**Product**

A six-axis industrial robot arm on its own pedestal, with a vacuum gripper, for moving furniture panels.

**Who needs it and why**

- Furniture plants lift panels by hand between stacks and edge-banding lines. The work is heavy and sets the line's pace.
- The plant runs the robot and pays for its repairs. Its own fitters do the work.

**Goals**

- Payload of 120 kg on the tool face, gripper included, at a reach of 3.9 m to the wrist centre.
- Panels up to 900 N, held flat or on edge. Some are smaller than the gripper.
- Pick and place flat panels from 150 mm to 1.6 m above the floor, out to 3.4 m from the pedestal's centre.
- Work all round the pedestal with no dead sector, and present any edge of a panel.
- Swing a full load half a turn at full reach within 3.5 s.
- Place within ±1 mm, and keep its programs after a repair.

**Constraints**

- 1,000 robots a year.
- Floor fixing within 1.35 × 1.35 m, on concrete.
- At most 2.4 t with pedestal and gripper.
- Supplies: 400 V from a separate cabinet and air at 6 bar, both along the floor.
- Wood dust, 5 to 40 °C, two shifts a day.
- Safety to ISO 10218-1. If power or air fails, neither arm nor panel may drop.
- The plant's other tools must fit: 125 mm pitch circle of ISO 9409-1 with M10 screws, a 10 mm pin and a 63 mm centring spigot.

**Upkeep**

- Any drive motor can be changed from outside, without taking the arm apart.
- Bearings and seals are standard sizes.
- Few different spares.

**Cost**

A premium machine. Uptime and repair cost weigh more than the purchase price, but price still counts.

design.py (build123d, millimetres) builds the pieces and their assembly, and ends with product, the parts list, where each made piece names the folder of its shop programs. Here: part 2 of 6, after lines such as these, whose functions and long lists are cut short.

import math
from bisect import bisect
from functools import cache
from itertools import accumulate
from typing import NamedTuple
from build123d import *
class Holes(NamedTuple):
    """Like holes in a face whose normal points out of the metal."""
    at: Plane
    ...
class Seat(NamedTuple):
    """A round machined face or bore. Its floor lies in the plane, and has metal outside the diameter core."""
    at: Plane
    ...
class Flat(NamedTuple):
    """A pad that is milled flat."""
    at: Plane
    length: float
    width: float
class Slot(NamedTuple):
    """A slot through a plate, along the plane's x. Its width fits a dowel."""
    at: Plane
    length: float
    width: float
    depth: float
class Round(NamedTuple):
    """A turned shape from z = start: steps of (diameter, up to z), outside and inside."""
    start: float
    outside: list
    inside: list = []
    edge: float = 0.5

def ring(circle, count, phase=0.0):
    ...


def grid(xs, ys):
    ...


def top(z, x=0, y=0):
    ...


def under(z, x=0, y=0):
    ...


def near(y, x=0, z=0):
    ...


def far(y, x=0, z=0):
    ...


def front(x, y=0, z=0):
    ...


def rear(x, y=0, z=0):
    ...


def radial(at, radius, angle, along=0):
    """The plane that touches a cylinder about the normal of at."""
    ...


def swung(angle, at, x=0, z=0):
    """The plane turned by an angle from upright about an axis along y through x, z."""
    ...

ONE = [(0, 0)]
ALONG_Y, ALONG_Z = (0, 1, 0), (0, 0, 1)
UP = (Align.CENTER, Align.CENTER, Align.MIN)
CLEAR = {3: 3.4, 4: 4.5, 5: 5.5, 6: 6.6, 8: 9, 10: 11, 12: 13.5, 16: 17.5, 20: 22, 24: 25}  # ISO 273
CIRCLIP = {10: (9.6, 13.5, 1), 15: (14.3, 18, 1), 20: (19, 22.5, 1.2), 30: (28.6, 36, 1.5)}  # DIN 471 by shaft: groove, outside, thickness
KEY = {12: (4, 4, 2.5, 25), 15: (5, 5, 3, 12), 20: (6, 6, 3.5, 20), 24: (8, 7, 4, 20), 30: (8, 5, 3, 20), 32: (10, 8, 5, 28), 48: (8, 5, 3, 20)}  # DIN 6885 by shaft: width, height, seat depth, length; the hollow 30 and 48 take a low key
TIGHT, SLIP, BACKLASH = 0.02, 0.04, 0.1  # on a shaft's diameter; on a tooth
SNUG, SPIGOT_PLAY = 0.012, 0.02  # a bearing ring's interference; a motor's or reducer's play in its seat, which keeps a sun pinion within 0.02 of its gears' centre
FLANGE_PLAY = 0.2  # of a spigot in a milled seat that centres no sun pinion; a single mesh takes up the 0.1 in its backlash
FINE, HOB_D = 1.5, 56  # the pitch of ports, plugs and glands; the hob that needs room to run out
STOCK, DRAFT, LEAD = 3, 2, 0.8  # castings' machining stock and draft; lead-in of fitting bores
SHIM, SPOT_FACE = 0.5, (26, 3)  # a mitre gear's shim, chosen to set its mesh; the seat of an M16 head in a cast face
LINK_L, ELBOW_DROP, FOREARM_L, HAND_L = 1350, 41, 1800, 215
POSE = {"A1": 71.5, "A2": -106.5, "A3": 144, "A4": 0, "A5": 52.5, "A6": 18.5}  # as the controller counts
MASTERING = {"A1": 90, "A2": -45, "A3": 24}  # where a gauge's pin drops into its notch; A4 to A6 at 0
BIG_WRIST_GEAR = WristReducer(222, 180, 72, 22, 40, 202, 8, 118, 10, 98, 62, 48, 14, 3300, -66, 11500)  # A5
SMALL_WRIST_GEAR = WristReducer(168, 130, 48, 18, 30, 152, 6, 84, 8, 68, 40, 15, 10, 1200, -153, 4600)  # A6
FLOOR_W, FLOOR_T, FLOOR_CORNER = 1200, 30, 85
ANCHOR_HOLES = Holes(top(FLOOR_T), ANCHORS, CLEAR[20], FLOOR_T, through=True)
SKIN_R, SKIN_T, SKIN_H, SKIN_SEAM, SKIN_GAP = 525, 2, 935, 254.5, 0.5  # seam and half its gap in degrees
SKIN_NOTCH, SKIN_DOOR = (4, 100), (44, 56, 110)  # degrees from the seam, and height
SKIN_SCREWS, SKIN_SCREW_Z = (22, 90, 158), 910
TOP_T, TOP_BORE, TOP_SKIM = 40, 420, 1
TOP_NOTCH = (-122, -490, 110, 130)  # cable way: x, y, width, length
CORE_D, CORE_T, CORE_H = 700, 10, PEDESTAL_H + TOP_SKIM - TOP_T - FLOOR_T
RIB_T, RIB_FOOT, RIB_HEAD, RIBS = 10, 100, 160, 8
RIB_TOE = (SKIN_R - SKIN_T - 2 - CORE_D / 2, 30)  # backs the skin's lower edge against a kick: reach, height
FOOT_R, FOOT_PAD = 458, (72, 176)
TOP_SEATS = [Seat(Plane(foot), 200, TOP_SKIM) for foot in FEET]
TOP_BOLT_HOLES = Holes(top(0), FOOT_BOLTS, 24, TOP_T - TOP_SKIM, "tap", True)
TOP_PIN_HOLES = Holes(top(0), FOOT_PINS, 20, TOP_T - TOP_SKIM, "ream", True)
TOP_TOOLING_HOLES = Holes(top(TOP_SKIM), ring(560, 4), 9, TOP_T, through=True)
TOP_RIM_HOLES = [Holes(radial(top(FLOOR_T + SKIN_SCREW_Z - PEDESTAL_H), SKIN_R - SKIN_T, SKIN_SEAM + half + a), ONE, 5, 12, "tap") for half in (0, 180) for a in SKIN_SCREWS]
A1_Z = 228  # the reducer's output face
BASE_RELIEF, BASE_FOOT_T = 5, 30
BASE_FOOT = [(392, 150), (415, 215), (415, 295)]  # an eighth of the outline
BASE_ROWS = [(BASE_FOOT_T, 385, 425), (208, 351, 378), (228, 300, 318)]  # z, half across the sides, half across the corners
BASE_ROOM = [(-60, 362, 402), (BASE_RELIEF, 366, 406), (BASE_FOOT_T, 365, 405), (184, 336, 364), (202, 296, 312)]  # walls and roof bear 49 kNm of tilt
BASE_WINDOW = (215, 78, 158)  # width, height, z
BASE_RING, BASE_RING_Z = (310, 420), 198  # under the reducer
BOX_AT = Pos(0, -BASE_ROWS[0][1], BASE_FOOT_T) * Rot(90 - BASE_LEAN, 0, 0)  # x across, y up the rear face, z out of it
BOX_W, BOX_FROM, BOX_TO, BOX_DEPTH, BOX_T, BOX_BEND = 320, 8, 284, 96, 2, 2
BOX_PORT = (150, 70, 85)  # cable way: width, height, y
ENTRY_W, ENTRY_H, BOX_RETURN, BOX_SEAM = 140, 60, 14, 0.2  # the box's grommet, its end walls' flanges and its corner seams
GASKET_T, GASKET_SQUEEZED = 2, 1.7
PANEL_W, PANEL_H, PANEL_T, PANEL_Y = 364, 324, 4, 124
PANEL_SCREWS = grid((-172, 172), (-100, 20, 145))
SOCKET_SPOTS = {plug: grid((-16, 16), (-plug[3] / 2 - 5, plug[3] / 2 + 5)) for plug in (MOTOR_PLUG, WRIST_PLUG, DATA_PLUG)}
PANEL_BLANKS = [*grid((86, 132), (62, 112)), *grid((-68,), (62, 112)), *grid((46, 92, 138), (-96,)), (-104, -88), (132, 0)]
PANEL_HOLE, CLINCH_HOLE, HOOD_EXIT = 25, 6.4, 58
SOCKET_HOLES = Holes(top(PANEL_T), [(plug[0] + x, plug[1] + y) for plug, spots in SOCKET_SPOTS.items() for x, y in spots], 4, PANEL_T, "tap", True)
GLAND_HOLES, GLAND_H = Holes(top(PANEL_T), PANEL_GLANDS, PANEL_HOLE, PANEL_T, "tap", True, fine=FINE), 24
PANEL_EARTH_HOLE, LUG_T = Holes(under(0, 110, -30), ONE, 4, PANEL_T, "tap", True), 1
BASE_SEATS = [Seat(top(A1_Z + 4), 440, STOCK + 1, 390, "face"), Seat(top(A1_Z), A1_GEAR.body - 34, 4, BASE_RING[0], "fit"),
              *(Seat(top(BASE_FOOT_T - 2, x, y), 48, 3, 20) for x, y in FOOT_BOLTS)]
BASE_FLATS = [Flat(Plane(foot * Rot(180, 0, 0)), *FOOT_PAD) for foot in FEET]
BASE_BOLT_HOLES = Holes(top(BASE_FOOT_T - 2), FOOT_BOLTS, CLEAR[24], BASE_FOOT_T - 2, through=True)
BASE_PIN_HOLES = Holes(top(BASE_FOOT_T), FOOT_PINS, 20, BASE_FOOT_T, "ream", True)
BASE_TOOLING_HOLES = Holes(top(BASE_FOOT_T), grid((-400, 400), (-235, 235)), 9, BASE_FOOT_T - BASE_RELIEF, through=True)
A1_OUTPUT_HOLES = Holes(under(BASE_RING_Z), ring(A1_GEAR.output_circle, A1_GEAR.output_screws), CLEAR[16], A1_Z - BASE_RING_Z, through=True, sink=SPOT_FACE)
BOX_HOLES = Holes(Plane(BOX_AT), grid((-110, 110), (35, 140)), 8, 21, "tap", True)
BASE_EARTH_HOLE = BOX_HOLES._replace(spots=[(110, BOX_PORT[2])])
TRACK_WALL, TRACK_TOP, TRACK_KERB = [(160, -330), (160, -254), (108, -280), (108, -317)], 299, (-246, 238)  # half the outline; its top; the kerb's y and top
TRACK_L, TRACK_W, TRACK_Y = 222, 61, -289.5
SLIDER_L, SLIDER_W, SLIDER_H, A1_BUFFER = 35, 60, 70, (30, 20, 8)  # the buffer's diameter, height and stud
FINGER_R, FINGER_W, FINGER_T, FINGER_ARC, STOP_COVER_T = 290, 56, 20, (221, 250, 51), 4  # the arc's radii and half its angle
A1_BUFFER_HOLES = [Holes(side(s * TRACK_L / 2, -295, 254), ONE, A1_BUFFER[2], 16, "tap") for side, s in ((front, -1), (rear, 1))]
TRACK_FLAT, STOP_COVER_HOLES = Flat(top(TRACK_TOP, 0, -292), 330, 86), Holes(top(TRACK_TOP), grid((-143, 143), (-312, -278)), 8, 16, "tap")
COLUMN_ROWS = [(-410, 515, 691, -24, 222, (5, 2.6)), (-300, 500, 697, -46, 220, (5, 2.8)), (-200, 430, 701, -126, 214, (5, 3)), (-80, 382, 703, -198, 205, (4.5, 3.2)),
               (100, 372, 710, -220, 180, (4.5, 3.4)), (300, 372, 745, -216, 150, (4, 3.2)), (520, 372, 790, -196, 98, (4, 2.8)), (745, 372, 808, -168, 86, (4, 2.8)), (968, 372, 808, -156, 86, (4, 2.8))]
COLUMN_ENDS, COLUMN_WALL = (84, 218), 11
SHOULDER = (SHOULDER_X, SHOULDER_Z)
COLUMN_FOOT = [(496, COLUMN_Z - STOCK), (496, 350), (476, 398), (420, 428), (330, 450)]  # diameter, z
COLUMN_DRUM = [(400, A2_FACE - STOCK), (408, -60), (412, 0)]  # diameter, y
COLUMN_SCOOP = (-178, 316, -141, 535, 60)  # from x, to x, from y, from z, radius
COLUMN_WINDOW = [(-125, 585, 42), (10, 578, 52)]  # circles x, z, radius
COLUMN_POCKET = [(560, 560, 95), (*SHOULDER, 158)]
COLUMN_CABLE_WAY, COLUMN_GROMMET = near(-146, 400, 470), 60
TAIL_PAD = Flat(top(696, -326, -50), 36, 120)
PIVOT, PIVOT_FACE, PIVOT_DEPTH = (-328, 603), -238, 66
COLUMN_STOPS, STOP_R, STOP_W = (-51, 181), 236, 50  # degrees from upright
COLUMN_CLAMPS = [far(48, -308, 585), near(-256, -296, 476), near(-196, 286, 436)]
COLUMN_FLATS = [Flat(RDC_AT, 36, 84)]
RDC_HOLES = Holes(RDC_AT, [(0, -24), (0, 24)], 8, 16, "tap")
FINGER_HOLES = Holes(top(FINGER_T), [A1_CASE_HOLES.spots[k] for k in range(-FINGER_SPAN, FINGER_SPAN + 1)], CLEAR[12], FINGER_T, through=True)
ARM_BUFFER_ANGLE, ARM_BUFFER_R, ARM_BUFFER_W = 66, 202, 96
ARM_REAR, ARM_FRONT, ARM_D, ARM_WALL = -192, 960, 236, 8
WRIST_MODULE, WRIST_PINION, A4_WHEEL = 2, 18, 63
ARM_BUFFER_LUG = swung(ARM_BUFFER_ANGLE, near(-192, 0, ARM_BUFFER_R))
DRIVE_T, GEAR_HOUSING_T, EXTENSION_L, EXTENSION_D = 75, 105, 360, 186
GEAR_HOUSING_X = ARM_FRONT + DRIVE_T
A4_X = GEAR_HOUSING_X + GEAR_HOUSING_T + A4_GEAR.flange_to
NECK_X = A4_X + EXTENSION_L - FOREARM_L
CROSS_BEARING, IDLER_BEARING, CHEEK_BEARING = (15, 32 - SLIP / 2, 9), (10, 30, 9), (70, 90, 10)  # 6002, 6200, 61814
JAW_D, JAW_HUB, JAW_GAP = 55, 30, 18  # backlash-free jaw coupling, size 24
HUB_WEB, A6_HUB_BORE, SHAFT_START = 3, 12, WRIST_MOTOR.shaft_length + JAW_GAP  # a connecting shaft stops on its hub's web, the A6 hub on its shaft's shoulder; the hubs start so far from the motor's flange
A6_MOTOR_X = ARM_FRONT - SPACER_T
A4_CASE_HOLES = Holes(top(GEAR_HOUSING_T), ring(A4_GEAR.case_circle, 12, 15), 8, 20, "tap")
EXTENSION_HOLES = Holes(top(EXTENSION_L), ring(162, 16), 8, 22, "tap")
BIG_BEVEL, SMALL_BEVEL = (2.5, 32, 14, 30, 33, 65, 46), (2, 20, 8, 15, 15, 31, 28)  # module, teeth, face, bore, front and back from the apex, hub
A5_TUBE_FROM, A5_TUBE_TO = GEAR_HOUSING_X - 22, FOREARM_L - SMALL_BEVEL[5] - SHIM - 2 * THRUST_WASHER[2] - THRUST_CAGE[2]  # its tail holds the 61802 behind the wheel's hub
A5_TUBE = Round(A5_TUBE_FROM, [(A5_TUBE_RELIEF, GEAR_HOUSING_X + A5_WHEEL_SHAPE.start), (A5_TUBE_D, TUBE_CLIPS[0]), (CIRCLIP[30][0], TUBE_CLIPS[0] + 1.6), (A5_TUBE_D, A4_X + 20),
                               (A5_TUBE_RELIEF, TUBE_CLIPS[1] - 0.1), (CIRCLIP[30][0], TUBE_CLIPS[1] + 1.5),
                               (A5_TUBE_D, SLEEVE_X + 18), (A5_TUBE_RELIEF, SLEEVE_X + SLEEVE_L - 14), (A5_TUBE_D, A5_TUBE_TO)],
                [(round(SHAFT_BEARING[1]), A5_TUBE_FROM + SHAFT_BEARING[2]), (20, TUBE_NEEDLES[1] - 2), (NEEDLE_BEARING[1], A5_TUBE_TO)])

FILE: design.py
A5_TUBE_KEYED = A5_TUBE._replace(start=GEAR_HOUSING_X - 2)
A6_SHAFT = Round(A6_MOTOR_X + SHAFT_START, [(A6_HUB_BORE + SNUG, A6_MOTOR_X + SHAFT_START + JAW_HUB), (15 - SLIP, A5_TUBE_FROM - 1.1),
                                            (CIRCLIP[15][0], A5_TUBE_FROM), (15 + SNUG, FOREARM_L - SMALL_BEVEL[4])])
A5_INPUT_SHAFT = Round(BIG_BEVEL[4], [(30 + TIGHT, BIG_BEVEL[5] + SHIM), (48 + TIGHT, 116)])
SLEEVE_HOLES = Holes(under(-6), ring(110, 4, 45), CLEAR[5], 6, through=True)

NECK_ROWS = [(NECK_X + 10, -68, 68, -66, 66, (2.1, 2.1)), (-160, -58, 58, -57, 57, (2.3, 2.3)), (-100, -53, 52, -52, 52, (2.7, 2.7)), (-10, -53, 49, -51, 51, (3, 3))]
NECK_FLANGE_T, NECK_CORE, NECK_FAR, NECK_NEAR = 16, 84, 52, -58
NECK_HEAD = [(100, NECK_NEAR - STOCK), (114, NECK_NEAR + 6), (114, 2), (140, 20), (140, NECK_FAR + 3 + STOCK)]  # diameter, y
NECK_SEATS = [Seat(rear(NECK_X - 5), EXTENSION_D + 4, STOCK + 4, 84, "face"), Seat(rear(NECK_X), EXTENSION_D + 4, 5, 140 - FLANGE_PLAY, "spigot"), Seat(rear(NECK_X + 23), 94, 28, 84, "fit"),
              Seat(far(NECK_FAR + 3), 148, STOCK + 4, 84, "face"), Seat(far(NECK_FAR), 148, 3, BIG_WRIST_GEAR.pilot - SLIP, "spigot"),
              Seat(near(NECK_NEAR), 118, STOCK + 4, 0, "face"), Seat(near(-36), 46, -36 - NECK_NEAR, 0, "fit")]
NECK_GEAR_ROOMS = [Seat(rear(-24), 88, -47 - NECK_X, NECK_CORE), Seat(far(24), 90, NECK_FAR - 21, NECK_CORE)]  # the A5 mitre gears pass and run in machined bores
NECK_SCREW_SEAT = Seat(front(NECK_X + NECK_FLANGE_T), EXTENSION_D + 4, 5, 145, "spigot")
NECK_FLANGE_HOLES = Holes(rear(NECK_X), EXTENSION_HOLES.spots, CLEAR[8], NECK_FLANGE_T, through=True)
NECK_SLEEVE_HOLES = Holes(rear(NECK_X - 5), SLEEVE_HOLES.spots, 5, 12, "tap")
A5_OUTPUT_HOLES = Holes(far(NECK_FAR), ring(BIG_WRIST_GEAR.output_circle, 8, 22.5), 10, 21, "tap")
NECK_OIL_HOLES = [Holes(radial(far(-15), NECK_HEAD[1][0] / 2, a), ONE, 10, 16, "tap", True, fine=1) for a in (90, 270)]
QUILL_SPOTS = ring(57, 4, 45)
NECK_QUILL_HOLES = Holes(near(NECK_NEAR), QUILL_SPOTS, 5, 14, "tap", True)
QUILL = Round(50, [(46 - SLIP, -NECK_NEAR), (CHEEK_BEARING[0] - SLIP / 2, 94)], [(round(CROSS_BEARING[1]), 59), (27, 85), (round(CROSS_BEARING[1]), 94)])  # z runs outward from the middle plane
QUILL_HOLES = Holes(top(94), QUILL_SPOTS, CLEAR[5], 94 + NECK_NEAR, through=True, sink=(9.5, 6))
CROSS_SHAFT = Round(SMALL_BEVEL[4], [(15 + SNUG, SMALL_BEVEL[5] + SHIM), (19, QUILL.start), (15 + SNUG, 111), (CIRCLIP[15][0], 112.1), (15 + SNUG, 114)])
CROSS_SHAFT_KEYED = CROSS_SHAFT._replace(outside=CROSS_SHAFT.outside[:3])
SPUR_TEETH, SPUR_FACE = 27, (97, 111)
IDLER_X = WRIST_MODULE * SPUR_TEETH
CROSS_X = 2 * IDLER_X
SPUR_GEAR = Round(SPUR_FACE[0], [(WRIST_MODULE * (SPUR_TEETH + 2), SPUR_FACE[1])], [(15 - SNUG, SPUR_FACE[1])])
IDLER_SEAT, IDLER_CLIP = (100.5, 109.5), (25, 31.4, 1.2)  # DIN 472
IDLER_GEAR = Round(SPUR_FACE[0], SPUR_GEAR.outside, [(IDLER_BEARING[1] - SNUG, IDLER_SEAT[0] - 1.3), (IDLER_CLIP[1], IDLER_SEAT[0]), (IDLER_BEARING[1] - SNUG, IDLER_SEAT[1]), (25, SPUR_FACE[1])])
IDLER_PIN = Round(76, [(10 + 1.5 * TIGHT, 92), (15, IDLER_SEAT[0]), (10 - SLIP / 2, IDLER_SEAT[1]), (CIRCLIP[10][0], IDLER_SEAT[1] + 1.1), (10 - SLIP, 126)])  # the cover shuts it in

A6_X = HAND_L - 17
A6_INPUT_SHAFT = Round(CROSS_X + SMALL_BEVEL[4], [(15 + TIGHT, CROSS_X + SMALL_BEVEL[5] + SHIM), (20, A6_X - SMALL_WRIST_GEAR.length), (15 + TIGHT, A6_X - 12)])
NOSE_X, NOSE_D = A6_X - SMALL_WRIST_GEAR.flange_to, 170
ROUND_CHEEK, OVAL_CHEEK, GEAR_POCKET = [(0, 0, 117), (84, 0, 80)], [(-8, 0, 84), (CROSS_X, 0, 56)], [(0, 0, 50), (CROSS_X, 0, 38)]
CHEEK_GAP, ROUND_FACE, OVAL_FACE, POCKET_FLOOR = (-63, 56), NECK_FAR + BIG_WRIST_GEAR.flange_from, -116, -92
BRIDGE = [(79.5, 17), (100, 48), (150, 48)]  # x, half height
CHEEK_SHOULDER, CHEEK_LIP = -88, 84  # the cheek's bearing stops on this lip
SWING_SEATS = [Seat(far(ROUND_FACE), 238, 12, 170), Seat(far(CHEEK_GAP[1] - 1), BIG_WRIST_GEAR.body, ROUND_FACE - CHEEK_GAP[1] + 1, 140, "fit"),
               Seat(far(CHEEK_SHOULDER), CHEEK_BEARING[1] - TIGHT, CHEEK_GAP[0] - CHEEK_SHOULDER, CHEEK_LIP - 6, "fit"), Seat(near(CHEEK_GAP[0] + 1), CHEEK_LIP, CHEEK_GAP[0] + 1 - POCKET_FLOOR, CHEEK_LIP - 6),
               Seat(near(NECK_NEAR, CROSS_X), 71, NECK_NEAR - POCKET_FLOOR), Seat(near(0, CROSS_X), 46, -NECK_NEAR, 0, "fit"),
               Seat(front(NOSE_X), NOSE_D + 4, STOCK + 4, 0, "face"), Seat(front(NOSE_X - 19), SMALL_WRIST_GEAR.body, 19, 0, "fit"), Seat(front(CROSS_X - 10), 48, NOSE_X - 9 - CROSS_X)]
SWING_FLAT = Flat(near(OVAL_FACE, 36), 262, 174)
A5_CASE_HOLES = [Holes(far(ROUND_FACE), A4_CASE_HOLES.spots[1:-1], 8, 18, "tap", True), Holes(far(ROUND_FACE), A4_CASE_HOLES.spots[::11], 8, 18, "tap")]
A6_CASE_HOLES = Holes(front(NOSE_X), ring(SMALL_WRIST_GEAR.case_circle, 12, 15), 6, 15, "tap")
SWING_QUILL_HOLES = Holes(near(NECK_NEAR, CROSS_X), QUILL_SPOTS, 5, 12, "tap")
IDLER_HOLE = Holes(near(POCKET_FLOOR, IDLER_X), ONE, 10, 18, "ream")
OVAL_HOLES = Holes(near(OVAL_FACE), [(x, s * z) for x, z in ((-64, 42), (0, 70), (68, 54), (134, 37)) for s in (-1, 1)], 5, 13, "tap")
NOSE_OIL_WELLS = [Holes(radial(front(141), NOSE_D / 2, a), ONE, CLEAR[10], 9) for a in (0, 180)]  # the plugs' threads start under the buffers' flats
NOSE_OIL_HOLES = [Holes(well.at.offset(-well.depth), ONE, 10, 12, "tap", fine=1) for well in NOSE_OIL_WELLS]
NOSE_OIL_WAYS = [Holes(holes.at, ONE, 8, 53, through=True) for holes in NOSE_OIL_HOLES]
# A5's buffers sit on two flats of the nose's cone, between the cheeks. They meet the neck just past the range, before the bridge can
A5_BUFFER, A5_BUFFER_AT = (30, 10, 6), swung(-50, top(0), 120, 60)  # diameter, height, stud
A5_BUFFER_HOLES = [Holes(Plane(Rot(a, 0, 0) * Location(A5_BUFFER_AT)), ONE, A5_BUFFER[2], 14, "tap") for a in (0, 180)]
OVAL_RIM, OVAL_CROWN = 7, 18
OVAL_COVER_FACE, OVAL_COVER_HOLES = Flat(under(0, 36), 262, 174), Holes(top(OVAL_RIM), OVAL_HOLES.spots, CLEAR[5], OVAL_RIM, through=True, sink=(10, 1.5))
ROUND_COVER = [(0, 52), (130, 52), (176, 47), (200, 42), (220, 34), (222, 0), (174, 0), (172, 34), (150, 43), (130, 45), (0, 45)]  # diameter, z
ROUND_COVER_SEAT = Seat(under(33), BIG_WRIST_GEAR.body, 33, 168, "fit")
ROUND_COVER_HOLES = Holes(top(46), A4_CASE_HOLES.spots, CLEAR[8], 46, through=True, sink=(18, 11))
TOOL_FLANGE = Round(-20, [(SMALL_WRIST_GEAR.pilot - SLIP, -17), (160, 0)], [(0, -8), (63, 0)], 1)
TOOL_THREADS, TOOL_PIN_HOLE = Holes(top(0), ring(125, 12)[1:], 10, 17, "tap", True), Holes(top(0), ring(125, 12)[:1], 10, 17, "ream", True)
A6_OUTPUT_HOLES = Holes(top(0), ring(SMALL_WRIST_GEAR.output_circle, 8, 22.5), CLEAR[8], 17, through=True, sink=(14.5, 9))

# ---------------------------------------------------------------- mastering: a gauge on one link feels a notch in the next

SHORT_GAUGE, LONG_GAUGE, NOTCH_D = 15, 32, 8  # from collar to tip
A1_GAUGE_Z, A1_NOTCH_R, A2_GAUGE_R, A3_GAUGE_R, A5_GAUGE_R = 320, 282, 218, 186, 128
A1_GAUGE_POST = Plane(Rot(0, 0, 270 - MASTERING["A1"]) * Pos(307, 0, A1_GAUGE_Z + 12))
LINK_GAUGE_LUGS = [swung(COLUMN_STOPS[1] - 90 - MASTERING["A2"], far(-168, 0, A2_GAUGE_R)), swung(ARM_BUFFER_ANGLE + MASTERING["A3"] - 90, far(-198, 0, A3_GAUGE_R), z=LINK_L)]
LINK_GAUGE_HOLES = [Holes(-lug.offset(-depth), ONE, 8, depth, "tap", True) for lug, depth in zip(LINK_GAUGE_LUGS, (30, 28))]
LINK_GAUGE_SEATS = [Seat(holes.at, 22, height) for holes, height in zip(LINK_GAUGE_HOLES, (12, 26))]
A1_GAUGE_HOLE = Holes(radial(top(A1_GAUGE_Z), A1_NOTCH_R + LONG_GAUGE + 2, 270 - MASTERING["A1"]), ONE, 8, 18, "tap", True)
A5_GAUGE_HOLE = Holes(far(72, -A5_GAUGE_R), ONE, 8, 13, "tap", True)
# The gauges of A4 and A6 stand at the origin of a bracket. Two dowels locate its foot, the nearer in a reamed hole and the farther in a slot, and two screws between them hold it.
GAUGE_BRACKET_T, GAUGE_DOWEL, GAUGE_SLOT_L, GAUGE_FEET = 10, (4, 16), 6, {"A4": (-114, 42, 24), "A6": (-58, 30, 16)}  # the foot's middle, its dowels' distance, its width
GAUGE_THREAD = Holes(top(GAUGE_BRACKET_T), ONE, 8, GAUGE_BRACKET_T, "tap", True)
GAUGE_SCREW_HOLES = {axis: Holes(top(GAUGE_BRACKET_T), [(x - 6, 0), (x + 6, 0)], CLEAR[5], GAUGE_BRACKET_T, through=True) for axis, (x, *_) in GAUGE_FEET.items()}
GAUGE_DOWEL_HOLES = {axis: Holes(top(GAUGE_BRACKET_T), [(x - span / 2, 0), (x + span / 2, 0)], GAUGE_DOWEL[0], GAUGE_BRACKET_T, "ream", True) for axis, (x, span, _) in GAUGE_FEET.items()}
GAUGE_PIN_HOLES = {axis: holes._replace(spots=holes.spots[1:]) for axis, holes in GAUGE_DOWEL_HOLES.items()}
GAUGE_SLOTS = {axis: Slot(top(GAUGE_BRACKET_T, *holes.spots[0]), GAUGE_SLOT_L, GAUGE_DOWEL[0], GAUGE_BRACKET_T) for axis, holes in GAUGE_DOWEL_HOLES.items()}  # H7 across
GAUGE_SEATS = {"A4": rear(2 - ARM_D / 2, 0, A4_X + 6 - GEAR_HOUSING_X), "A6": far(NOSE_D / 2 + 1, HAND_L - 10)}
A4_BRACKET_HOLES, A6_BRACKET_HOLES = ([Holes(at, GAUGE_SCREW_HOLES[axis].spots, 5, 12, "tap"), Holes(at, GAUGE_DOWEL_HOLES[axis].spots, GAUGE_DOWEL[0], GAUGE_DOWEL[1] / 2 + 1, "ream")]
                                      for axis, at in GAUGE_SEATS.items())
A4_BRACKET_FLAT, A6_BRACKET_FLAT = Flat(rear(2 - ARM_D / 2, 0, GEAR_HOUSING_T - 31), 64, 56), Flat(far(NOSE_D / 2 + 1, 146), 42, 28)
NOTCHES = {axis: Holes(at, ONE, 2, 4) for axis, at in zip(POSE, (
    rear(-A1_NOTCH_R, 0, A1_GAUGE_Z), swung(COLUMN_STOPS[1], near(-164, 0, A2_GAUGE_R), *SHOULDER), swung(ARM_BUFFER_ANGLE, near(ARM_BUFFER_LUG.origin.Y, 0, A3_GAUGE_R)),
    rear(-EXTENSION_D / 2, 0, 6), far(54.5, -A5_GAUGE_R), far(TOOL_FLANGE.outside[1][0] / 2, 0, -10)))}

# ---------------------------------------------------------------- resolver box: z runs down from the column's pad

RDC_W, RDC_L, RDC_H, RDC_WALL, RDC_FLOOR, RDC_LID_T = 120, 150, 98, 5, 6, 3
RDC_POSTS, BOARD_HOLES, BOARD_Z = grid((-51, 51), (-66, 66)), grid((-36, 36), (-50, 50)), 22
BOARD_W, BOARD_L, BOARD_T = 84, 112, 1.6
BOARD_HEADERS = [*grid((-30, 30), (-32, -6, 20)), (0, -46)]  # six resolvers, then supply and data
RDC_RIM = Flat(top(RDC_H), RDC_W, RDC_L)
RDC_FLOOR_HOLES = Holes(top(RDC_FLOOR), RDC_HOLES.spots, CLEAR[8], RDC_FLOOR, through=True)
RDC_BOARD_HOLES, RDC_LID_HOLES = Holes(top(BOARD_Z), BOARD_HOLES, 3, 8, "tap"), Holes(top(RDC_H), RDC_POSTS, 4, 11, "tap")
RDC_GLAND_HOLE = Holes(Plane(Pos(0, -RDC_L / 2, RDC_H) * Rot(DRAFT, 0, 0) * Location(near(0, 0, -40))), ONE, PANEL_HOLE, 8, "tap", True, fine=FINE)

# ---------------------------------------------------------------- hose pack

HOSE_D, LINE_D, CLAMP_REACH = 70, 30, 54
CLAMP_POST = Round(-15, [(10, -3), (7.5, 0), (25, 120)], [], 1)
POST_HOLE = Holes(top(120), ONE, 10, 18, "tap")
RAIL_FROM, RAIL_TO, RAIL_Y, RAIL_Z, RAIL_W = -132, 1560, 50, 250, 40
RAIL_SLOT = [(4.1, 20), (4.1, 15.7), (10, 15.7), (10, 13), (4.6, 7.6)]  # half of a slot 8
BRACKET_T, BRACKET_BEND, BRACKET_TOE = 5, 6, -32
REAR_BRACKET = [(-28, 11), (28, 11), (28, 30), (96, 84), (96, 106), (20, 106), (-28, 40)]  # the upright: x, z from the pad
FRONT_BRACKET = [(-50, 11), (50, 11), (50, 32), (200, 38), (206, 110), (88, 180), (16, 180), (-50, 76)]
REAR_RAIL_SCREWS, FRONT_RAIL_SCREWS = (42, 80), (34, 72)
BRACKET_PERFORATION = [*grid((-10, 30, 70, 110, 150), (100,)), *grid((30, 70, 110), (130,)), (180, 60), (180, 90)]
BRACKET_SLOT = (70, 66, 130, 12)
SLOT_NUT_THREAD = Holes(top(-4.3), ONE, 8, 7, "tap", True)
LINE_CLIPS, CLIP_REACH = (-100, 700, 1530), 30
# A spring reel behind the rail draws the wrist's conduit back until the ring on it meets the middle guide; the ring has 790 of travel to the front guide
REEL_X, REEL_D, REEL_T, STOP_RING_T, CORD_Y = 600, 96, 30, 20, 32

# ---------------------------------------------------------------- gripper: z runs up from the tool face

ADAPTER = Round(-94, [(200, 0), (63 - SLIP, 6)], [(164, -16), (40, 6)], 1)
ADAPTER_HOLES = Holes(top(0), ring(125, 6, 30), CLEAR[10], 16, through=True)
ADAPTER_PIN_HOLE = Holes(top(0), [(-62.5, 0)], 10, 16, "ream", True)  # the spigot centres the adapter, so this pin is a diamond, relieved along the radius
ADAPTER_RIM_HOLES = Holes(under(ADAPTER.start), ring(182, 6), 8, 21, "tap")
HEAD_W, HEAD_L, PLATE_T = 252, 240, 12
DECK_W, DECK_L, DECK_Z = 311, 560, -234
WALL_H = ADAPTER.start - PLATE_T - DECK_Z
WALL_SCREWS = grid((-100, 0, 100), ((PLATE_T - HEAD_L) / 2, (HEAD_L - PLATE_T) / 2))
GRIPPER_H, END_T, COVER_T = 186, 8, 2
END_SCREWS, COVER_SCREWS = (-140, 140), (-250, 0, 250)
PLATE_LEVELS = (-PLATE_T / 2, PLATE_T / 2 - GRIPPER_H)  # the middles of deck and suction plate, from the deck's top
EDGE_HOLES = [Holes(near(-DECK_L / 2, 0, PLATE_T / 2), grid(END_SCREWS, (0,)), 6, 14, "tap"), Holes(far(DECK_L / 2, 0, PLATE_T / 2), grid(END_SCREWS, (0,)), 6, 14, "tap"),
              Holes(rear(-DECK_W / 2, 0, PLATE_T / 2), grid((0,), COVER_SCREWS), 5, 10, "tap"), Holes(front(DECK_W / 2, 0, PLATE_T / 2), grid((0,), COVER_SCREWS), 5, 10, "tap")]
WALL_EDGE_HOLES = [Holes(at, grid((-100, 0, 100), (0,)), 6, 16, "tap") for at in (near(0, 0, PLATE_T / 2), far(WALL_H, 0, PLATE_T / 2))]
HEAD_PLATE_HOLES = Holes(top(PLATE_T), ADAPTER_RIM_HOLES.spots, CLEAR[8], PLATE_T, through=True)
WALL_SCREW_HOLES = Holes(top(PLATE_T), WALL_SCREWS, CLEAR[6], PLATE_T, through=True)
END_SCREW_HOLES = Holes(top(END_T), grid(END_SCREWS, PLATE_LEVELS), CLEAR[6], END_T, through=True)
FENCE_W, FENCE_H, FENCE_DROP = 250, 156, 72  # it guards the cups, and stays 8 over a panel when they are drawn in
GUARD_W, GUARD_H = 20, 35
GUARD_HOLES = Holes(top(PLATE_T), grid((-145, 145), (-140, 140)), CLEAR[6], PLATE_T, through=True)
GUARD_THREADS = Holes(top(0), grid((0,), (-140, 140)), 6, 16, "tap")
REGULATOR_HOLE = Holes(radial(top(-45), ADAPTER.outside[0][0] / 2, 255), ONE, 8, 18.5, "tap", True)
# The conduit is clamped to the adapter, and runs straight on into a fitting in the head plate's corner.
LINE_ANGLE, LINE_REACH, FITTING_H = 140, 28, 30
LINE_CLAMP_HOLE = REGULATOR_HOLE._replace(at=radial(top(-30), ADAPTER.outside[0][0] / 2, LINE_ANGLE))
FITTING_HOLE = Holes(top(PLATE_T), ring(ADAPTER.outside[0][0] + 2 * LINE_REACH, 1, LINE_ANGLE), 25, PLATE_T, "tap", True, fine=FINE)
FENCE_HOLES = Holes(top(END_T), grid((-105, 105), (-92, -150)), 6, END_T, "tap", True)
CUP_D, CUP_H, SENSOR_H = 125, 68, 48  # eight cups draw in by 18 and hold 5.6 kN at 0.7 bar of vacuum: three times a 900 N panel that stands on edge
CUP_HOLES = Holes(top(PLATE_T), grid((-80, 80), (-210, -70, 70, 210)), 12, PLATE_T, "tap", True)
SENSOR_HOLE = Holes(top(PLATE_T), [(0, -140)], 18, PLATE_T, "tap", True, fine=1)
EJECTOR_HOLES = Holes(top(PLATE_T), [(0, 40), (0, 160)], 5, PLATE_T, "tap", True)
VALVE_HOLES = Holes(top(PLATE_T), [(-60, -80), (-60, 80)], 5, PLATE_T, "tap", True)
VALVES = range(-63, 64, 18)
DECK_WAY = (50, 0, 60)  # for the tubes: x, y, diameter
# Pockets in the inner faces of deck and suction plate save 3.5 kg. They leave a floor of 4, and full ribs at walls, cups and screws
POCKET_DEPTH, POCKET_R = 8, 8
DECK_POCKETS = [*((x, y, 116, 126) for x, y in grid((-72, 72), (-195, 195))), (-72, 0, 116, 132), (72, -68, 116, 56), (72, 68, 116, 56)]  # x, y, width, length
SUCTION_POCKETS = [*((x, y, 102, 100) for x, y in grid((-79, 79), (-140, 0, 140))), (0, -228, 116, 60), (0, 228, 116, 60)]


# ---------------------------------------------------------------- sketches

def outline(corners, radius=0):
    with BuildSketch() as sketch:
        add(Face(Wire.make_polygon(corners if sum(a[0] * b[1] - a[1] * b[0] for a, b in zip(corners, [*corners[1:], corners[0]])) > 0 else corners[::-1])))
        if radius:
            fillet(sketch.vertices(), radius)
    return sketch.sketch


def oblong(length, width, radius=0, x=0, y=0):
    return outline([(x + sx * length / 2, y + sy * width / 2) for sx, sy in ((-1, -1), (1, -1), (1, 1), (-1, 1))], radius)


def drawn_ends(start, end, reach):
    """From start to end along x, with 1.2 degrees of draft to both sides of the parting y = 0."""
    lean = reach * math.tan(math.radians(1.2))
    return outline([(start, 0), (start + lean, -reach), (end - lean, -reach), (end, 0), (end - lean, reach), (start + lean, reach)])


def hexagon(flats):
    return outline(ring(flats / math.cos(math.pi / 6), 6))


def eighths(corners, radius=0):
    """An outline with the symmetry of a square, from its corners between 0 and 45 degrees."""
    quarter = [*corners, *((y, x) for x, y in corners[::-1])]
    return outline([(c * x - s * y, s * x + c * y) for c, s in ((1, 0), (0, 1), (-1, 0), (0, -1)) for x, y in quarter], radius)


def octagon(side, corner, radius=0):
    return eighths([(side, corner * math.sqrt(2) - side)], radius)


def egg(circles, grow=0.0):
    """Two circles (x, y, radius) and the tangents between them."""
    (a, ra), (b, rb) = [(Vector(x, y), r + grow) for x, y, r in circles]
    way = (b - a).normalized()
    left, right = [way.rotate(Axis.Z, s * math.degrees(math.acos((ra - rb) / (b - a).length))) for s in (1, -1)]
    with BuildSketch() as sketch:
        with BuildLine():
            ThreePointArc(a + left * ra, a - way * ra, a + right * ra)
            Line(a + right * ra, b + right * rb)
            ThreePointArc(b + right * rb, b + way * rb, b + left * rb)
            Line(b + left * rb, a + left * ra)
        make_face()
    return sketch.sketch


def plate_blank(sketch, *holes):
    """A flat outline less round holes, given as (spots, diameter)."""
    with BuildSketch() as blank:
        add(sketch)
        for spots, d in holes:
            with Locations(*spots):
                Circle(d / 2, mode=Mode.SUBTRACT)
    return blank.sketch


def polar(radius, angle):
    return Vector(radius * math.cos(angle), radius * math.sin(angle))


def tooth_half_angle(module, teeth, radius, backlash):
    """Of a 20 degree involute tooth."""
    pitch = module * teeth / 2
    roll = [math.acos(min(pitch * math.cos(math.radians(20)) / r, 1)) for r in (pitch, radius)]
    return (math.pi * module / 2 - backlash) / (2 * pitch) + math.tan(roll[0]) - roll[0] - math.tan(roll[1]) + roll[1]


def tooth_outline(module, teeth, backlash):
    """With a tooth on +x."""
    pitch = module * teeth / 2
    root, tip = pitch - 1.25 * module, pitch + 1.1 * module
    foot = max(root, pitch * math.cos(math.radians(20)))
    radii, edges = [foot + (tip - foot) * k / 4 for k in range(5)], []
    halves = [tooth_half_angle(module, teeth, r, backlash) for r in radii]
    for middle in (2 * math.pi * k / teeth for k in range(teeth)):
        for side in (-1, 1):
            edges.append(Edge.make_spline([polar(r, middle + side * h) for r, h in zip(radii, halves)]))
            if root < foot:
                edges.append(Edge.make_line(polar(root, middle + side * halves[0]), polar(foot, middle + side * halves[0])))
        edges.append(Edge.make_line(polar(tip, middle - halves[-1]), polar(tip, middle + halves[-1])))
        edges.append(Edge.make_three_point_arc(*(polar(root, middle + a) for a in (halves[0], math.pi / teeth, 2 * math.pi / teeth - halves[0]))))
    return Wire(edges)


def tooth_gaps(module, teeth):
    """What a hob takes from a blank."""
    return Face(Wire.make_circle(module * (teeth / 2 + 2.1)), [tooth_outline(module, teeth, BACKLASH)])


def strip(corners, thickness, radius):
    """The section of a bent sheet, which lies left of the line through the corners."""
    points = [Vector(*c) for c in corners]
    ways = [(b - a).normalized() for a, b in zip(points, points[1:])]
    lefts = [w.rotate(Axis.Z, 90) * thickness for w in ways]
    other = [p + shift for p, shift in zip(points, [lefts[0], *(a + b for a, b in zip(lefts, lefts[1:])), lefts[-1]])]
    with BuildSketch() as sketch:
        add(outline([(p.X, p.Y) for p in points + other[::-1]]))
        for k, (a, b) in enumerate(zip(ways, ways[1:]), 1):
            inner, outer = (other[k], points[k]) if a.cross(b).Z > 0 else (points[k], other[k])
            fillet(sketch.vertices().sort_by_distance(inner)[0], radius)
            fillet(sketch.vertices().sort_by_distance(outer)[0], radius + thickness)
    return sketch.sketch


# ---------------------------------------------------------------- features, added to the part that is being built

def prism(sketch, start, end, at=Plane.XY, mode=Mode.ADD):
    extrude(at.offset(start) * sketch, end - start, dir=at.z_dir, mode=mode)


def spin(profile, at=Plane.XY, mode=Mode.ADD, radius=0):
    """Revolves corners (diameter, z) about the plane's normal; radius rounds those off the axis."""
    with BuildSketch() as half:
        add(outline([(d / 2, z) for d, z in profile]))
        if radius:
            fillet(half.vertices().filter_by(lambda v: v.X > 0.01), radius)
    revolve(Location(at) * Location(Plane.XZ) * half.sketch, Axis(at.origin, at.z_dir), mode=mode)


def solid_profile(profile):
    return [(0, profile[0][1]), *profile, (0, profile[-1][1])]


def disc(d, start, end, at=Plane.XY, mode=Mode.ADD, bore=0):
    spin([(bore, start), (d, start), (d, end), (bore, end)], at, mode)


def contour(shape, inside=False):
    """The corners (diameter, z) of a turned shape's outside or inside. Edges are chamfered, but for those of narrow grooves."""
    steps = (shape.inside or [(0, shape.outside[-1][1])]) if inside else shape.outside
    sign, corners = -1 if inside else 1, []
    spans = [(d, a, b) for (d, b), a in zip(steps, [shape.start, *(z for _, z in steps)])]
    for k, (d, start, end) in enumerate(spans):
        for z, way in ((start, 1), (end, -1)):
            beside = spans[k - way] if 0 <= k - way < len(spans) else None
            groove = beside and 0 < k - way < len(spans) - 1 and beside[2] - beside[1] < 25 and sign * spans[k - 2 * way][0] > sign * beside[0]
            broken = d and (not beside or not groove and sign * (d - beside[0]) > 2.5 * shape.edge)
            corners += [(d - sign * 2 * shape.edge, z), (d, z + way * shape.edge)][::way] if broken else [(d, z)]
    return corners


def turn(shape):
    spin(contour(shape) + contour(shape, inside=True)[::-1])


def drilled_depth(holes):
    """Of the full diameter: a blind tap or reamer has room under its tip."""
    return holes.depth + (0 if holes.through or holes.kind == "drill" else 2 * holes.pitch if holes.kind == "tap" else 2)


def drill_size(holes):
    return round(holes.d - holes.pitch + 0.01, 1) if holes.kind == "tap" else holes.d - 0.2 * (holes.kind == "ream")


def hole_shape(holes):
    with BuildPart() as hole:
        disc(holes.d, -holes.depth - 0.5 * holes.through, 0.5)
        if drilled_depth(holes) > holes.depth:
            disc(drill_size(holes), -drilled_depth(holes), 0)
        if holes.sink:
            disc(holes.sink[0], -holes.sink[1], 0.5)
    return hole.part

def drill(*patterns):
    shapes = [hole_shape(holes) for holes in patterns]
    add([place * shape for holes, shape in zip(patterns, shapes) for place in holes.places()], mode=Mode.SUBTRACT)


def countersink(holes, d):
    with BuildPart() as cone:
        spin(solid_profile([(holes.d, (holes.d - d) / 2), (d + 2, 1)]))
    add([place * cone.part for place in holes.places()], mode=Mode.SUBTRACT)


def notch(*axes):
    for axis in axes:
        drill(NOTCHES[axis])
        countersink(NOTCHES[axis], NOTCH_D)


def machine(*features):
    for f in features:
        if isinstance(f, Flat):
            prism(oblong(f.length + 8, f.width + 8), 0, STOCK + 6, f.at, Mode.SUBTRACT)
        elif f.kind == "fit":
            spin(solid_profile([(f.d, 0), (f.d, f.height - LEAD), (f.d + 2 * LEAD, f.height), (f.d + 2 * LEAD, f.height + STOCK + 1)]), f.at, Mode.SUBTRACT)
        else:
            disc(f.d, 0, f.height + (f.kind == "spigot"), f.at, Mode.SUBTRACT, f.core * (f.kind == "spigot"))


def taper(depth):
    return depth * math.tan(math.radians(DRAFT))


def boss(at, d, depth, mode=Mode.ADD):
    """A round boss with draft, from its face down."""
    spin(solid_profile([(d + 2 * taper(depth), -depth), (d, 0)]), at, mode)


def lying_boss(profile, at, pull):
    """A revolved boss whose axis lies in the parting: both ends have draft along the pull."""
    (first, start), (last, end) = profile[0], profile[-1]
    start, end, r = start - taper(first / 3), end + taper(last / 3), max(d for d, _ in profile) / 2 + 1
    with BuildPart() as body:
        spin(solid_profile([(first, start - 1), *profile[1:-1], (last, end + 1)]))
        prism(drawn_ends(start, end, r), -r, r, Plane.ZX, Mode.INTERSECT)
    add(Plane(at.origin, pull, at.z_dir) * body.part)


def lug(at, length, width, depth, radius=8):
    grow = taper(depth)
    extrude(at.offset(-depth) * oblong(length + 2 * grow, width + 2 * grow, radius + grow), depth, taper=DRAFT)


def lug_flank_holes(at, length):
    """For a buffer on each flank of a lug."""
    return [Holes(Plane(Location(at) * Rot(0, 0, a) * Pos(length / 2, 0, 0) * Rot(0, -DRAFT, 0) * Location(front(0, 0, -20))), ONE, 10, 16, "tap") for a in (0, 180)]


def window(at, circles, depth):
    """An egg-shaped plug with draft, of full size in the plane and narrowing along its normal."""
    loft([at * egg(circles), at.offset(depth) * egg(circles, -taper(depth))])


def parted_pad(flat, depth):
    """A pad with its stock that stands across the parting y = 0."""
    centre, way = flat.at.origin, flat.at.z_dir.Z
    sides = (centre.Y - flat.width / 2, 0, centre.Y + flat.width / 2)
    loft([near(y, centre.X, centre.Z + way * (STOCK + 1 - depth) / 2) * oblong(flat.length - 2 * taper(abs(y)), depth + STOCK + 1 - 2 * taper(abs(y))) for y in sides], ruled=True)


def key_place(d, z):
    """Of the key in a shaft along z: on the seat's floor, on +x."""
    return Location(front(d / 2 - KEY[d][2], 0, z))


def end_keys(shape):
    """(diameter, z) of the keys at both ends of a shaft."""
    first, last = round(shape.outside[0][0]), round(shape.outside[-1][0])
    return [(first, shape.start + 2 + KEY[first][3] / 2), (last, shape.outside[-1][1] - 2 - KEY[last][3] / 2)]


def key_outline(d):
    with BuildSketch() as sketch:
        SlotOverall(KEY[d][3], KEY[d][0])
    return sketch.sketch


def keyseats(*keys):
    for d, z in keys:
        prism(key_outline(d), 0, KEY[d][1], Plane(key_place(d, z)), Mode.SUBTRACT)


def keyway_top(d):
    return d / 2 + KEY[d][1] - KEY[d][2] + 0.3


def keyway(d, start, end):
    prism(oblong(keyway_top(d), KEY[d][0], x=keyway_top(d) / 2), start, end, mode=Mode.SUBTRACT)


def hob(module, teeth, start, end):
    prism(tooth_gaps(module, teeth), start, end, mode=Mode.SUBTRACT)


# ---------------------------------------------------------------- flowing bodies

def section(x, y0, y1, z0, z1, fullness, mid, slope):
    """The outline across X: y0 to y1 wide at the parting mid, z0 to z1 high. Both halves lean in from the parting by slope."""
    y, half, edges = (y0 + y1) / 2, (y1 - y0) / 2, []
    for high, power in zip((z1 - mid, z0 - mid), fullness):
        lean = min(slope * abs(high), 0.6 * half)
        turns = [k * math.pi / 400 for k in range(401)]
        rise = [abs(math.sin(t)) ** (2 / power) if 0 < k < 400 else 0 for k, t in enumerate(turns)]
        fine = [Vector(x, y + (half - lean * r) * math.copysign(abs(math.cos(t)) ** (2 / power), math.cos(t)), mid + high * r) for t, r in zip(turns, rise)]
        run = [0, *accumulate((b - a).length for a, b in zip(fine, fine[1:]))]
        spots = [(bisect(run, s := run[-1] * k / 12) - 1, s) for k in range(1, 12)]
        points = [fine[0], *(fine[i] + (fine[i + 1] - fine[i]) * ((s - run[i]) / (run[i + 1] - run[i])) for i, s in spots), fine[-1]]
        ways = [Vector(0, -lean, way * high).normalized() * (run[-1] / 12) for way in (1, -1)]
        edges.append(Edge.make_spline(points, ways, parameters=list(range(13)), scale=False))
    return Wire(edges)


def barrel(row, depth):
    """Rows that close an end as a barrel about Z, which narrows at its tip."""
    x, y0, y1, z0, z1, fullness, mid = row
    y, rows = (y0 + y1) / 2, []
    for f in (0.12, 0.2, 0.3, 0.4, 0.5, 0.6, 0.7, 0.8, 0.87, 0.93, 0.97, 0.99, 1):
        fz = 1 - (1 - f) ** 4 * 1.3
        rows.append((x + depth * (1 - math.sqrt(1 - f * f)), y + (y0 - y) * f, y + (y1 - y) * f, mid + (z0 - mid) * fz, mid + (z1 - mid) * fz, fullness, mid))
    return rows


def even(rows, count):
    """Rows at even steps, on curves that pass through the given ones and never overshoot them."""
    flat = [(*r[:5], *r[5], r[6]) for r in rows]
    steps = [math.hypot(b[0] - a[0], max(abs(v - u) for u, v in zip(a[1:5], b[1:5]))) for a, b in zip(flat, flat[1:])]
    rates = [[(v - u) / h for u, v in zip(a, b)] for a, b, h in zip(flat, flat[1:], steps)]
    slopes = [rates[0], *([2 * p * q / (p + q) if p * q > 0 else 0 for p, q in zip(a, b)] for a, b in zip(rates, rates[1:])), rates[-1]]
    out = []
    for i in range(count):
        s, k = i * sum(steps) / (count - 1), 0
        while k < len(steps) - 1 and s > steps[k]:
            s, k = s - steps[k], k + 1
        t, h = s / steps[k], steps[k]
        r = [(1 + 2 * t) * (1 - t) ** 2 * a + t * (1 - t) ** 2 * h * p + t * t * (3 - 2 * t) * b + t * t * (t - 1) * h * q for a, b, p, q in zip(flat[k], flat[k + 1], slopes[k], slopes[k + 1])]
        out.append((*r[:5], (r[5], r[6]), r[7]))
    return out


def drawn_in(rows, gains):
    """Rows for a room whose walls are thicker in places. gains: by row, for each of its four sides."""
    return [(r[0], *(side + way * gain for side, way, gain in zip(r[1:5], (1, -1, 1, -1), gains.get(k, (0, 0, 0, 0)))), r[5]) for k, r in enumerate(rows)]


def flowing(rows, at, mid=0, wall=0, ends=(0, 0), count=30):
    """A smooth solid along the plane's X through rows. ends: the radii of barrels that close it. With wall: the room inside. Close sections are joined straight."""
    rows = [(*r, mid) for r in rows]
    if wall:
        pairs = [(rows[max(k - 1, 0)], rows[min(k + 1, len(rows) - 1)]) for k in range(len(rows))]
        rows = [(r[0], *(r[i] + wall * math.hypot(1, (b[i] - a[i]) / (b[0] - a[0])) * (1 if i % 2 else -1) for i in range(1, 5)), *r[5:]) for r, (a, b) in zip(rows, pairs)]
    for way, depth in zip((1, -1), ends):
        first, *rest = rows[::way]
        first = (first[0] + way * wall, *first[1:])
        rows = [*(barrel(first, way * (depth - wall)) if depth else [first]), *rest][::way]
    rows = even(rows, count)
    pairs = [(rows[max(k - 1, 0)], rows[min(k + 1, count - 1)]) for k in range(count)]
    steep = [min(math.hypot(1, max(abs(b[1] - a[1]), abs(b[2] - a[2])) / (b[0] - a[0])), 4) for a, b in pairs]
    return Solid.make_loft([at * section(*r, math.tan(math.radians(1.5)) * s) for r, s in zip(rows, steep)], ruled=count > 60)


# ---------------------------------------------------------------- pedestal

def floor_plate_blank():
    return plate_blank(eighths([(FLOOR_W / 2, FLOOR_W / 2 - FLOOR_CORNER)], 40), (ONE, TOP_BORE))  # grouting hole


def make_floor_plate():
    with BuildPart() as plate:
        prism(floor_plate_blank(), 0, FLOOR_T)
        drill(ANCHOR_HOLES)
    return plate.part


def make_pedestal_tube():
    with BuildPart() as tube:
        disc(CORE_D, 0, CORE_H, bore=CORE_D - 2 * CORE_T)
    return tube.part


def make_pedestal_rib():
    with BuildPart() as rib:
        prism(outline([(20, 0), (RIB_TOE[0], 0), RIB_TOE, (RIB_FOOT, 2 * RIB_TOE[1]), (RIB_HEAD, CORE_H), (20, CORE_H), (0, CORE_H - 20), (0, 20)]), 0, RIB_T)
    return rib.part


def top_plate_blank():
    x, y, width, length = TOP_NOTCH
    with BuildSketch() as blank:
        Circle(SKIN_R - SKIN_T)
        Circle(TOP_BORE / 2, mode=Mode.SUBTRACT)
        add(oblong(width, length, 25, x, y), mode=Mode.SUBTRACT)
    return blank.sketch


def make_top_plate():
    with BuildPart() as plate:
        prism(top_plate_blank(), TOP_SKIM - TOP_T, TOP_SKIM)
        machine(*TOP_SEATS)
        drill(TOP_BOLT_HOLES, TOP_PIN_HOLES, TOP_TOOLING_HOLES, *TOP_RIM_HOLES)
    return plate.part


def skin_sector(start, end, low, high, mode=Mode.ADD):
    revolve(Rot(0, 0, start) * Location(Plane.XZ) * oblong(SKIN_T, high - low, 0, SKIN_R - SKIN_T / 2, (low + high) / 2), Axis.Z, end - start, mode=mode)


def make_plain_skin():
    with BuildPart() as skin:
        skin_sector(SKIN_GAP, 180 - SKIN_GAP, 0, SKIN_H)
        drill(*(Holes(radial(top(SKIN_SCREW_Z), SKIN_R, a), ONE, CLEAR[6], SKIN_T, through=True) for a in SKIN_SCREWS))
    return skin.part


def make_notched_skin():
    with BuildPart() as skin:
        add(make_plain_skin())
        skin_sector(0, SKIN_NOTCH[0], SKIN_H - SKIN_NOTCH[1], SKIN_H, Mode.SUBTRACT)
        skin_sector(*SKIN_DOOR[:2], 0, SKIN_DOOR[2], Mode.SUBTRACT)
    return skin.part


# ---------------------------------------------------------------- base frame

@cache
def base_outside():
    with BuildPart() as base:
        extrude(top(BASE_RELIEF) * eighths(BASE_FOOT, 30), BASE_FOOT_T - BASE_RELIEF, taper=DRAFT)
        loft([top(z) * octagon(side, corner, 70) for z, side, corner in BASE_ROWS], ruled=True)
        fillet(base.edges().filter_by_position(Axis.Z, BASE_ROWS[1][0] - 0.1, BASE_ROWS[1][0] + 0.1), 24)
        boss(top(A1_Z + 4 + STOCK), 432, 10)
        for flat in BASE_FLATS:
            lug(flat.at.offset(STOCK), FOOT_PAD[0] - 8, FOOT_PAD[1] - 8, STOCK + BASE_RELIEF, 28)
        wall, foot = outline([*TRACK_WALL, *((-x, y) for x, y in TRACK_WALL[::-1])], 6), BASE_ROWS[1][0] + 4
        loft([top(foot) * offset(wall, taper(TRACK_TOP - foot), mode=Mode.PRIVATE), top(TRACK_TOP + STOCK) * wall], ruled=True)
        lug(top(TRACK_KERB[1], 0, TRACK_KERB[0] - 38), TRACK_L + 20, 76, TRACK_KERB[1] - foot)
        lug(A1_GAUGE_POST, 17, 36, A1_GAUGE_POST.origin.Z - foot, 6)
    return base.part


def track_outline():
    return oblong(TRACK_L, TRACK_W, 11, 0, TRACK_Y)


@cache
def base_hollow():
    width, height, level = BASE_WINDOW
    with BuildPart() as core:
        loft([top(z) * octagon(side, corner, 60) for z, side, corner in BASE_ROOM], ruled=True)
        spin(solid_profile([(BASE_RING[1], BASE_RING_Z), (BASE_RING[1] + 60, BASE_ROOM[-1][0] + 1)]), mode=Mode.SUBTRACT)
        boss(top(A1_Z + 50), BASE_RING[0], 90)
        for angle in range(45, 360, 90):
            prism(oblong(height, width, 26), 330, 420, radial(top(level), 0, angle))
        prism(oblong(*BOX_PORT[:2], 20, 0, BOX_PORT[2]), -30, 5, Plane(BOX_AT))
    return core.part


def make_base_frame():
    with BuildPart() as base:
        add(base_outside())
        add(base_hollow(), mode=Mode.SUBTRACT)
        machine(*BASE_FLATS, *BASE_SEATS, TRACK_FLAT)
        prism(track_outline(), A1_Z, TRACK_TOP, mode=Mode.SUBTRACT)
        drill(BASE_BOLT_HOLES, BASE_PIN_HOLES, BASE_TOOLING_HOLES, A1_OUTPUT_HOLES, BOX_HOLES, BASE_EARTH_HOLE, *A1_BUFFER_HOLES, STOP_COVER_HOLES, A1_GAUGE_HOLE)
    return base.part


def make_stop_slider():
    with BuildPart() as slider:
        prism(oblong(SLIDER_L, SLIDER_W), 0, SLIDER_H)
    return slider.part


def make_stop_cover():
    half, back = TRACK_WALL[0]
    with BuildPart() as cover:
        prism(plate_blank(oblong(2 * half, 120, 6, 0, back + 60), (ONE, COLUMN_FOOT[0][0] + 12), (STOP_COVER_HOLES.spots, CLEAR[8])), 0, STOP_COVER_T)
    return cover.part


def finger_blank():
    inner, outer, half = FINGER_ARC
    with BuildSketch() as blank:
        Circle(outer)
        Circle(inner, mode=Mode.SUBTRACT)
        add(outline([(0, 0), *ring(4 * outer, 1, -half), *ring(4 * outer, 1, half)]), mode=Mode.INTERSECT)
        add(oblong(FINGER_R - inner, FINGER_W, 0, (FINGER_R + inner) / 2))
        fillet(blank.vertices(), 8)
    return blank.sketch


def make_stop_finger():
    with BuildPart() as finger:
        prism(finger_blank(), 0, FINGER_T)
        drill(FINGER_HOLES)
    return finger.part


def entry_outline(grow=0.0):
    return oblong(ENTRY_W + 2 * grow, ENTRY_H + 2 * grow, 15 + grow, 0, BOX_PORT[2])


def make_connector_box():
    half, inner, inset = BOX_W / 2, BOX_W / 2 - BOX_T - BOX_SEAM, BOX_T + BOX_BEND + 1
    hat = [(-PANEL_W / 2, BOX_DEPTH - BOX_T), (-half, BOX_DEPTH - BOX_T), (-half, 0), (half, 0), (half, BOX_DEPTH - BOX_T), (PANEL_W / 2, BOX_DEPTH - BOX_T)]
    ends = [(BOX_FROM - BOX_RETURN, BOX_DEPTH - BOX_T), (BOX_FROM, BOX_DEPTH - BOX_T), (BOX_FROM, 0), (BOX_TO, 0), (BOX_TO, BOX_DEPTH), (BOX_TO - BOX_RETURN, BOX_DEPTH)]
    with BuildPart() as box:  # the corner seams and their reliefs are welded shut and dressed; the beads are left off
        for corners, start, end, relief, at in ((hat, -BOX_TO, -BOX_FROM, inset, Plane.XZ), (ends, -inner, inner, inner + inset - half, Plane.YZ)):
            folded = strip(corners, BOX_T, BOX_BEND)
            prism(folded, start + relief, end - relief, at)
            for edge in (start, end - relief):
                prism(folded - oblong(2 * PANEL_W, 2 * inset), edge, edge + relief, at)
        prism(entry_outline(), 0, BOX_T, mode=Mode.SUBTRACT)
        drill(Holes(top(BOX_T), BOX_HOLES.spots + BASE_EARTH_HOLE.spots, CLEAR[8], BOX_T, through=True), Holes(top(BOX_DEPTH, 0, PANEL_Y), PANEL_SCREWS, CLINCH_HOLE, BOX_T, through=True))
    return box.part


def make_panel_gasket():
    length, middle = BOX_TO - BOX_FROM, (BOX_FROM + BOX_TO - BOX_RETURN) / 2
    with BuildPart() as gasket:
        prism(oblong(PANEL_W, length + BOX_RETURN, 6, 0, middle), 0, GASKET_T)
        prism(oblong(BOX_W, length - BOX_RETURN, 6, 0, middle), 0, GASKET_T, mode=Mode.SUBTRACT)
        drill(Holes(top(GASKET_T, 0, PANEL_Y), PANEL_SCREWS, CLEAR[6], GASKET_T, through=True))
    return gasket.part


def panel_blank():
    with BuildSketch() as blank:
        add(oblong(PANEL_W, PANEL_H, 6))
        for x, y, width, length in SOCKET_SPOTS:
            add(oblong(width - 8, length - 12, 2, x, y), mode=Mode.SUBTRACT)
    return plate_blank(blank.sketch, (PANEL_SCREWS, CLEAR[6]), (PANEL_BLANKS, PANEL_HOLE))


def make_connector_panel():
    with BuildPart() as panel:
        prism(panel_blank(), 0, PANEL_T)
        drill(SOCKET_HOLES, GLAND_HOLES, PANEL_EARTH_HOLE)
    return panel.part


# ---------------------------------------------------------------- rotating column

def column_body():
    return flowing(COLUMN_ROWS, Plane.XZ, ends=COLUMN_ENDS, count=40)


def column_outside(body):
    with BuildPart() as column:
        add(body)
        spin(solid_profile(COLUMN_FOOT), Plane.XY.rotated((0, 0, 100)))
        spin(solid_profile(COLUMN_DRUM), far(0, *SHOULDER))
        boss(near(PIVOT_FACE - STOCK, *PIVOT), 118, 90)
        for angle in COLUMN_STOPS:
            lug(swung(angle, near(-164, 0, STOP_R - 2), *SHOULDER), STOP_W, 52, 164, 12)
        for at, depth in zip(COLUMN_CLAMPS, (30, 256, 150)):
            boss(at, 40, depth)
        lug(near(-200, COLUMN_CLAMPS[1].origin.X + 6, 508), 24, 70, 200)
        parted_pad(COLUMN_FLATS[0], 90)
        parted_pad(TAIL_PAD, 30)
        boss(COLUMN_CABLE_WAY, COLUMN_GROMMET + 28, 60)
        lying_boss([(30, -40), (16, 0)], NOTCHES["A1"].at, ALONG_Y)
    return column.part


@cache
def column_openings():
    """Where the core runs out through the walls, into its prints."""
    x0, x1, y0, z0, radius = COLUMN_SCOOP
    with BuildPart() as openings:
        with Locations(((x0 + x1) / 2, y0 + 220, z0)):
            Box(x1 - x0, 440, 320, align=UP)
        fillet(openings.edges(), radius)
        window(near(-120), COLUMN_WINDOW, 140)
        window(far(90), [(x, -z, r) for x, z, r in COLUMN_POCKET], 160)
        boss(COLUMN_CABLE_WAY.offset(10), COLUMN_GROMMET - 7, 100)
    return openings.part
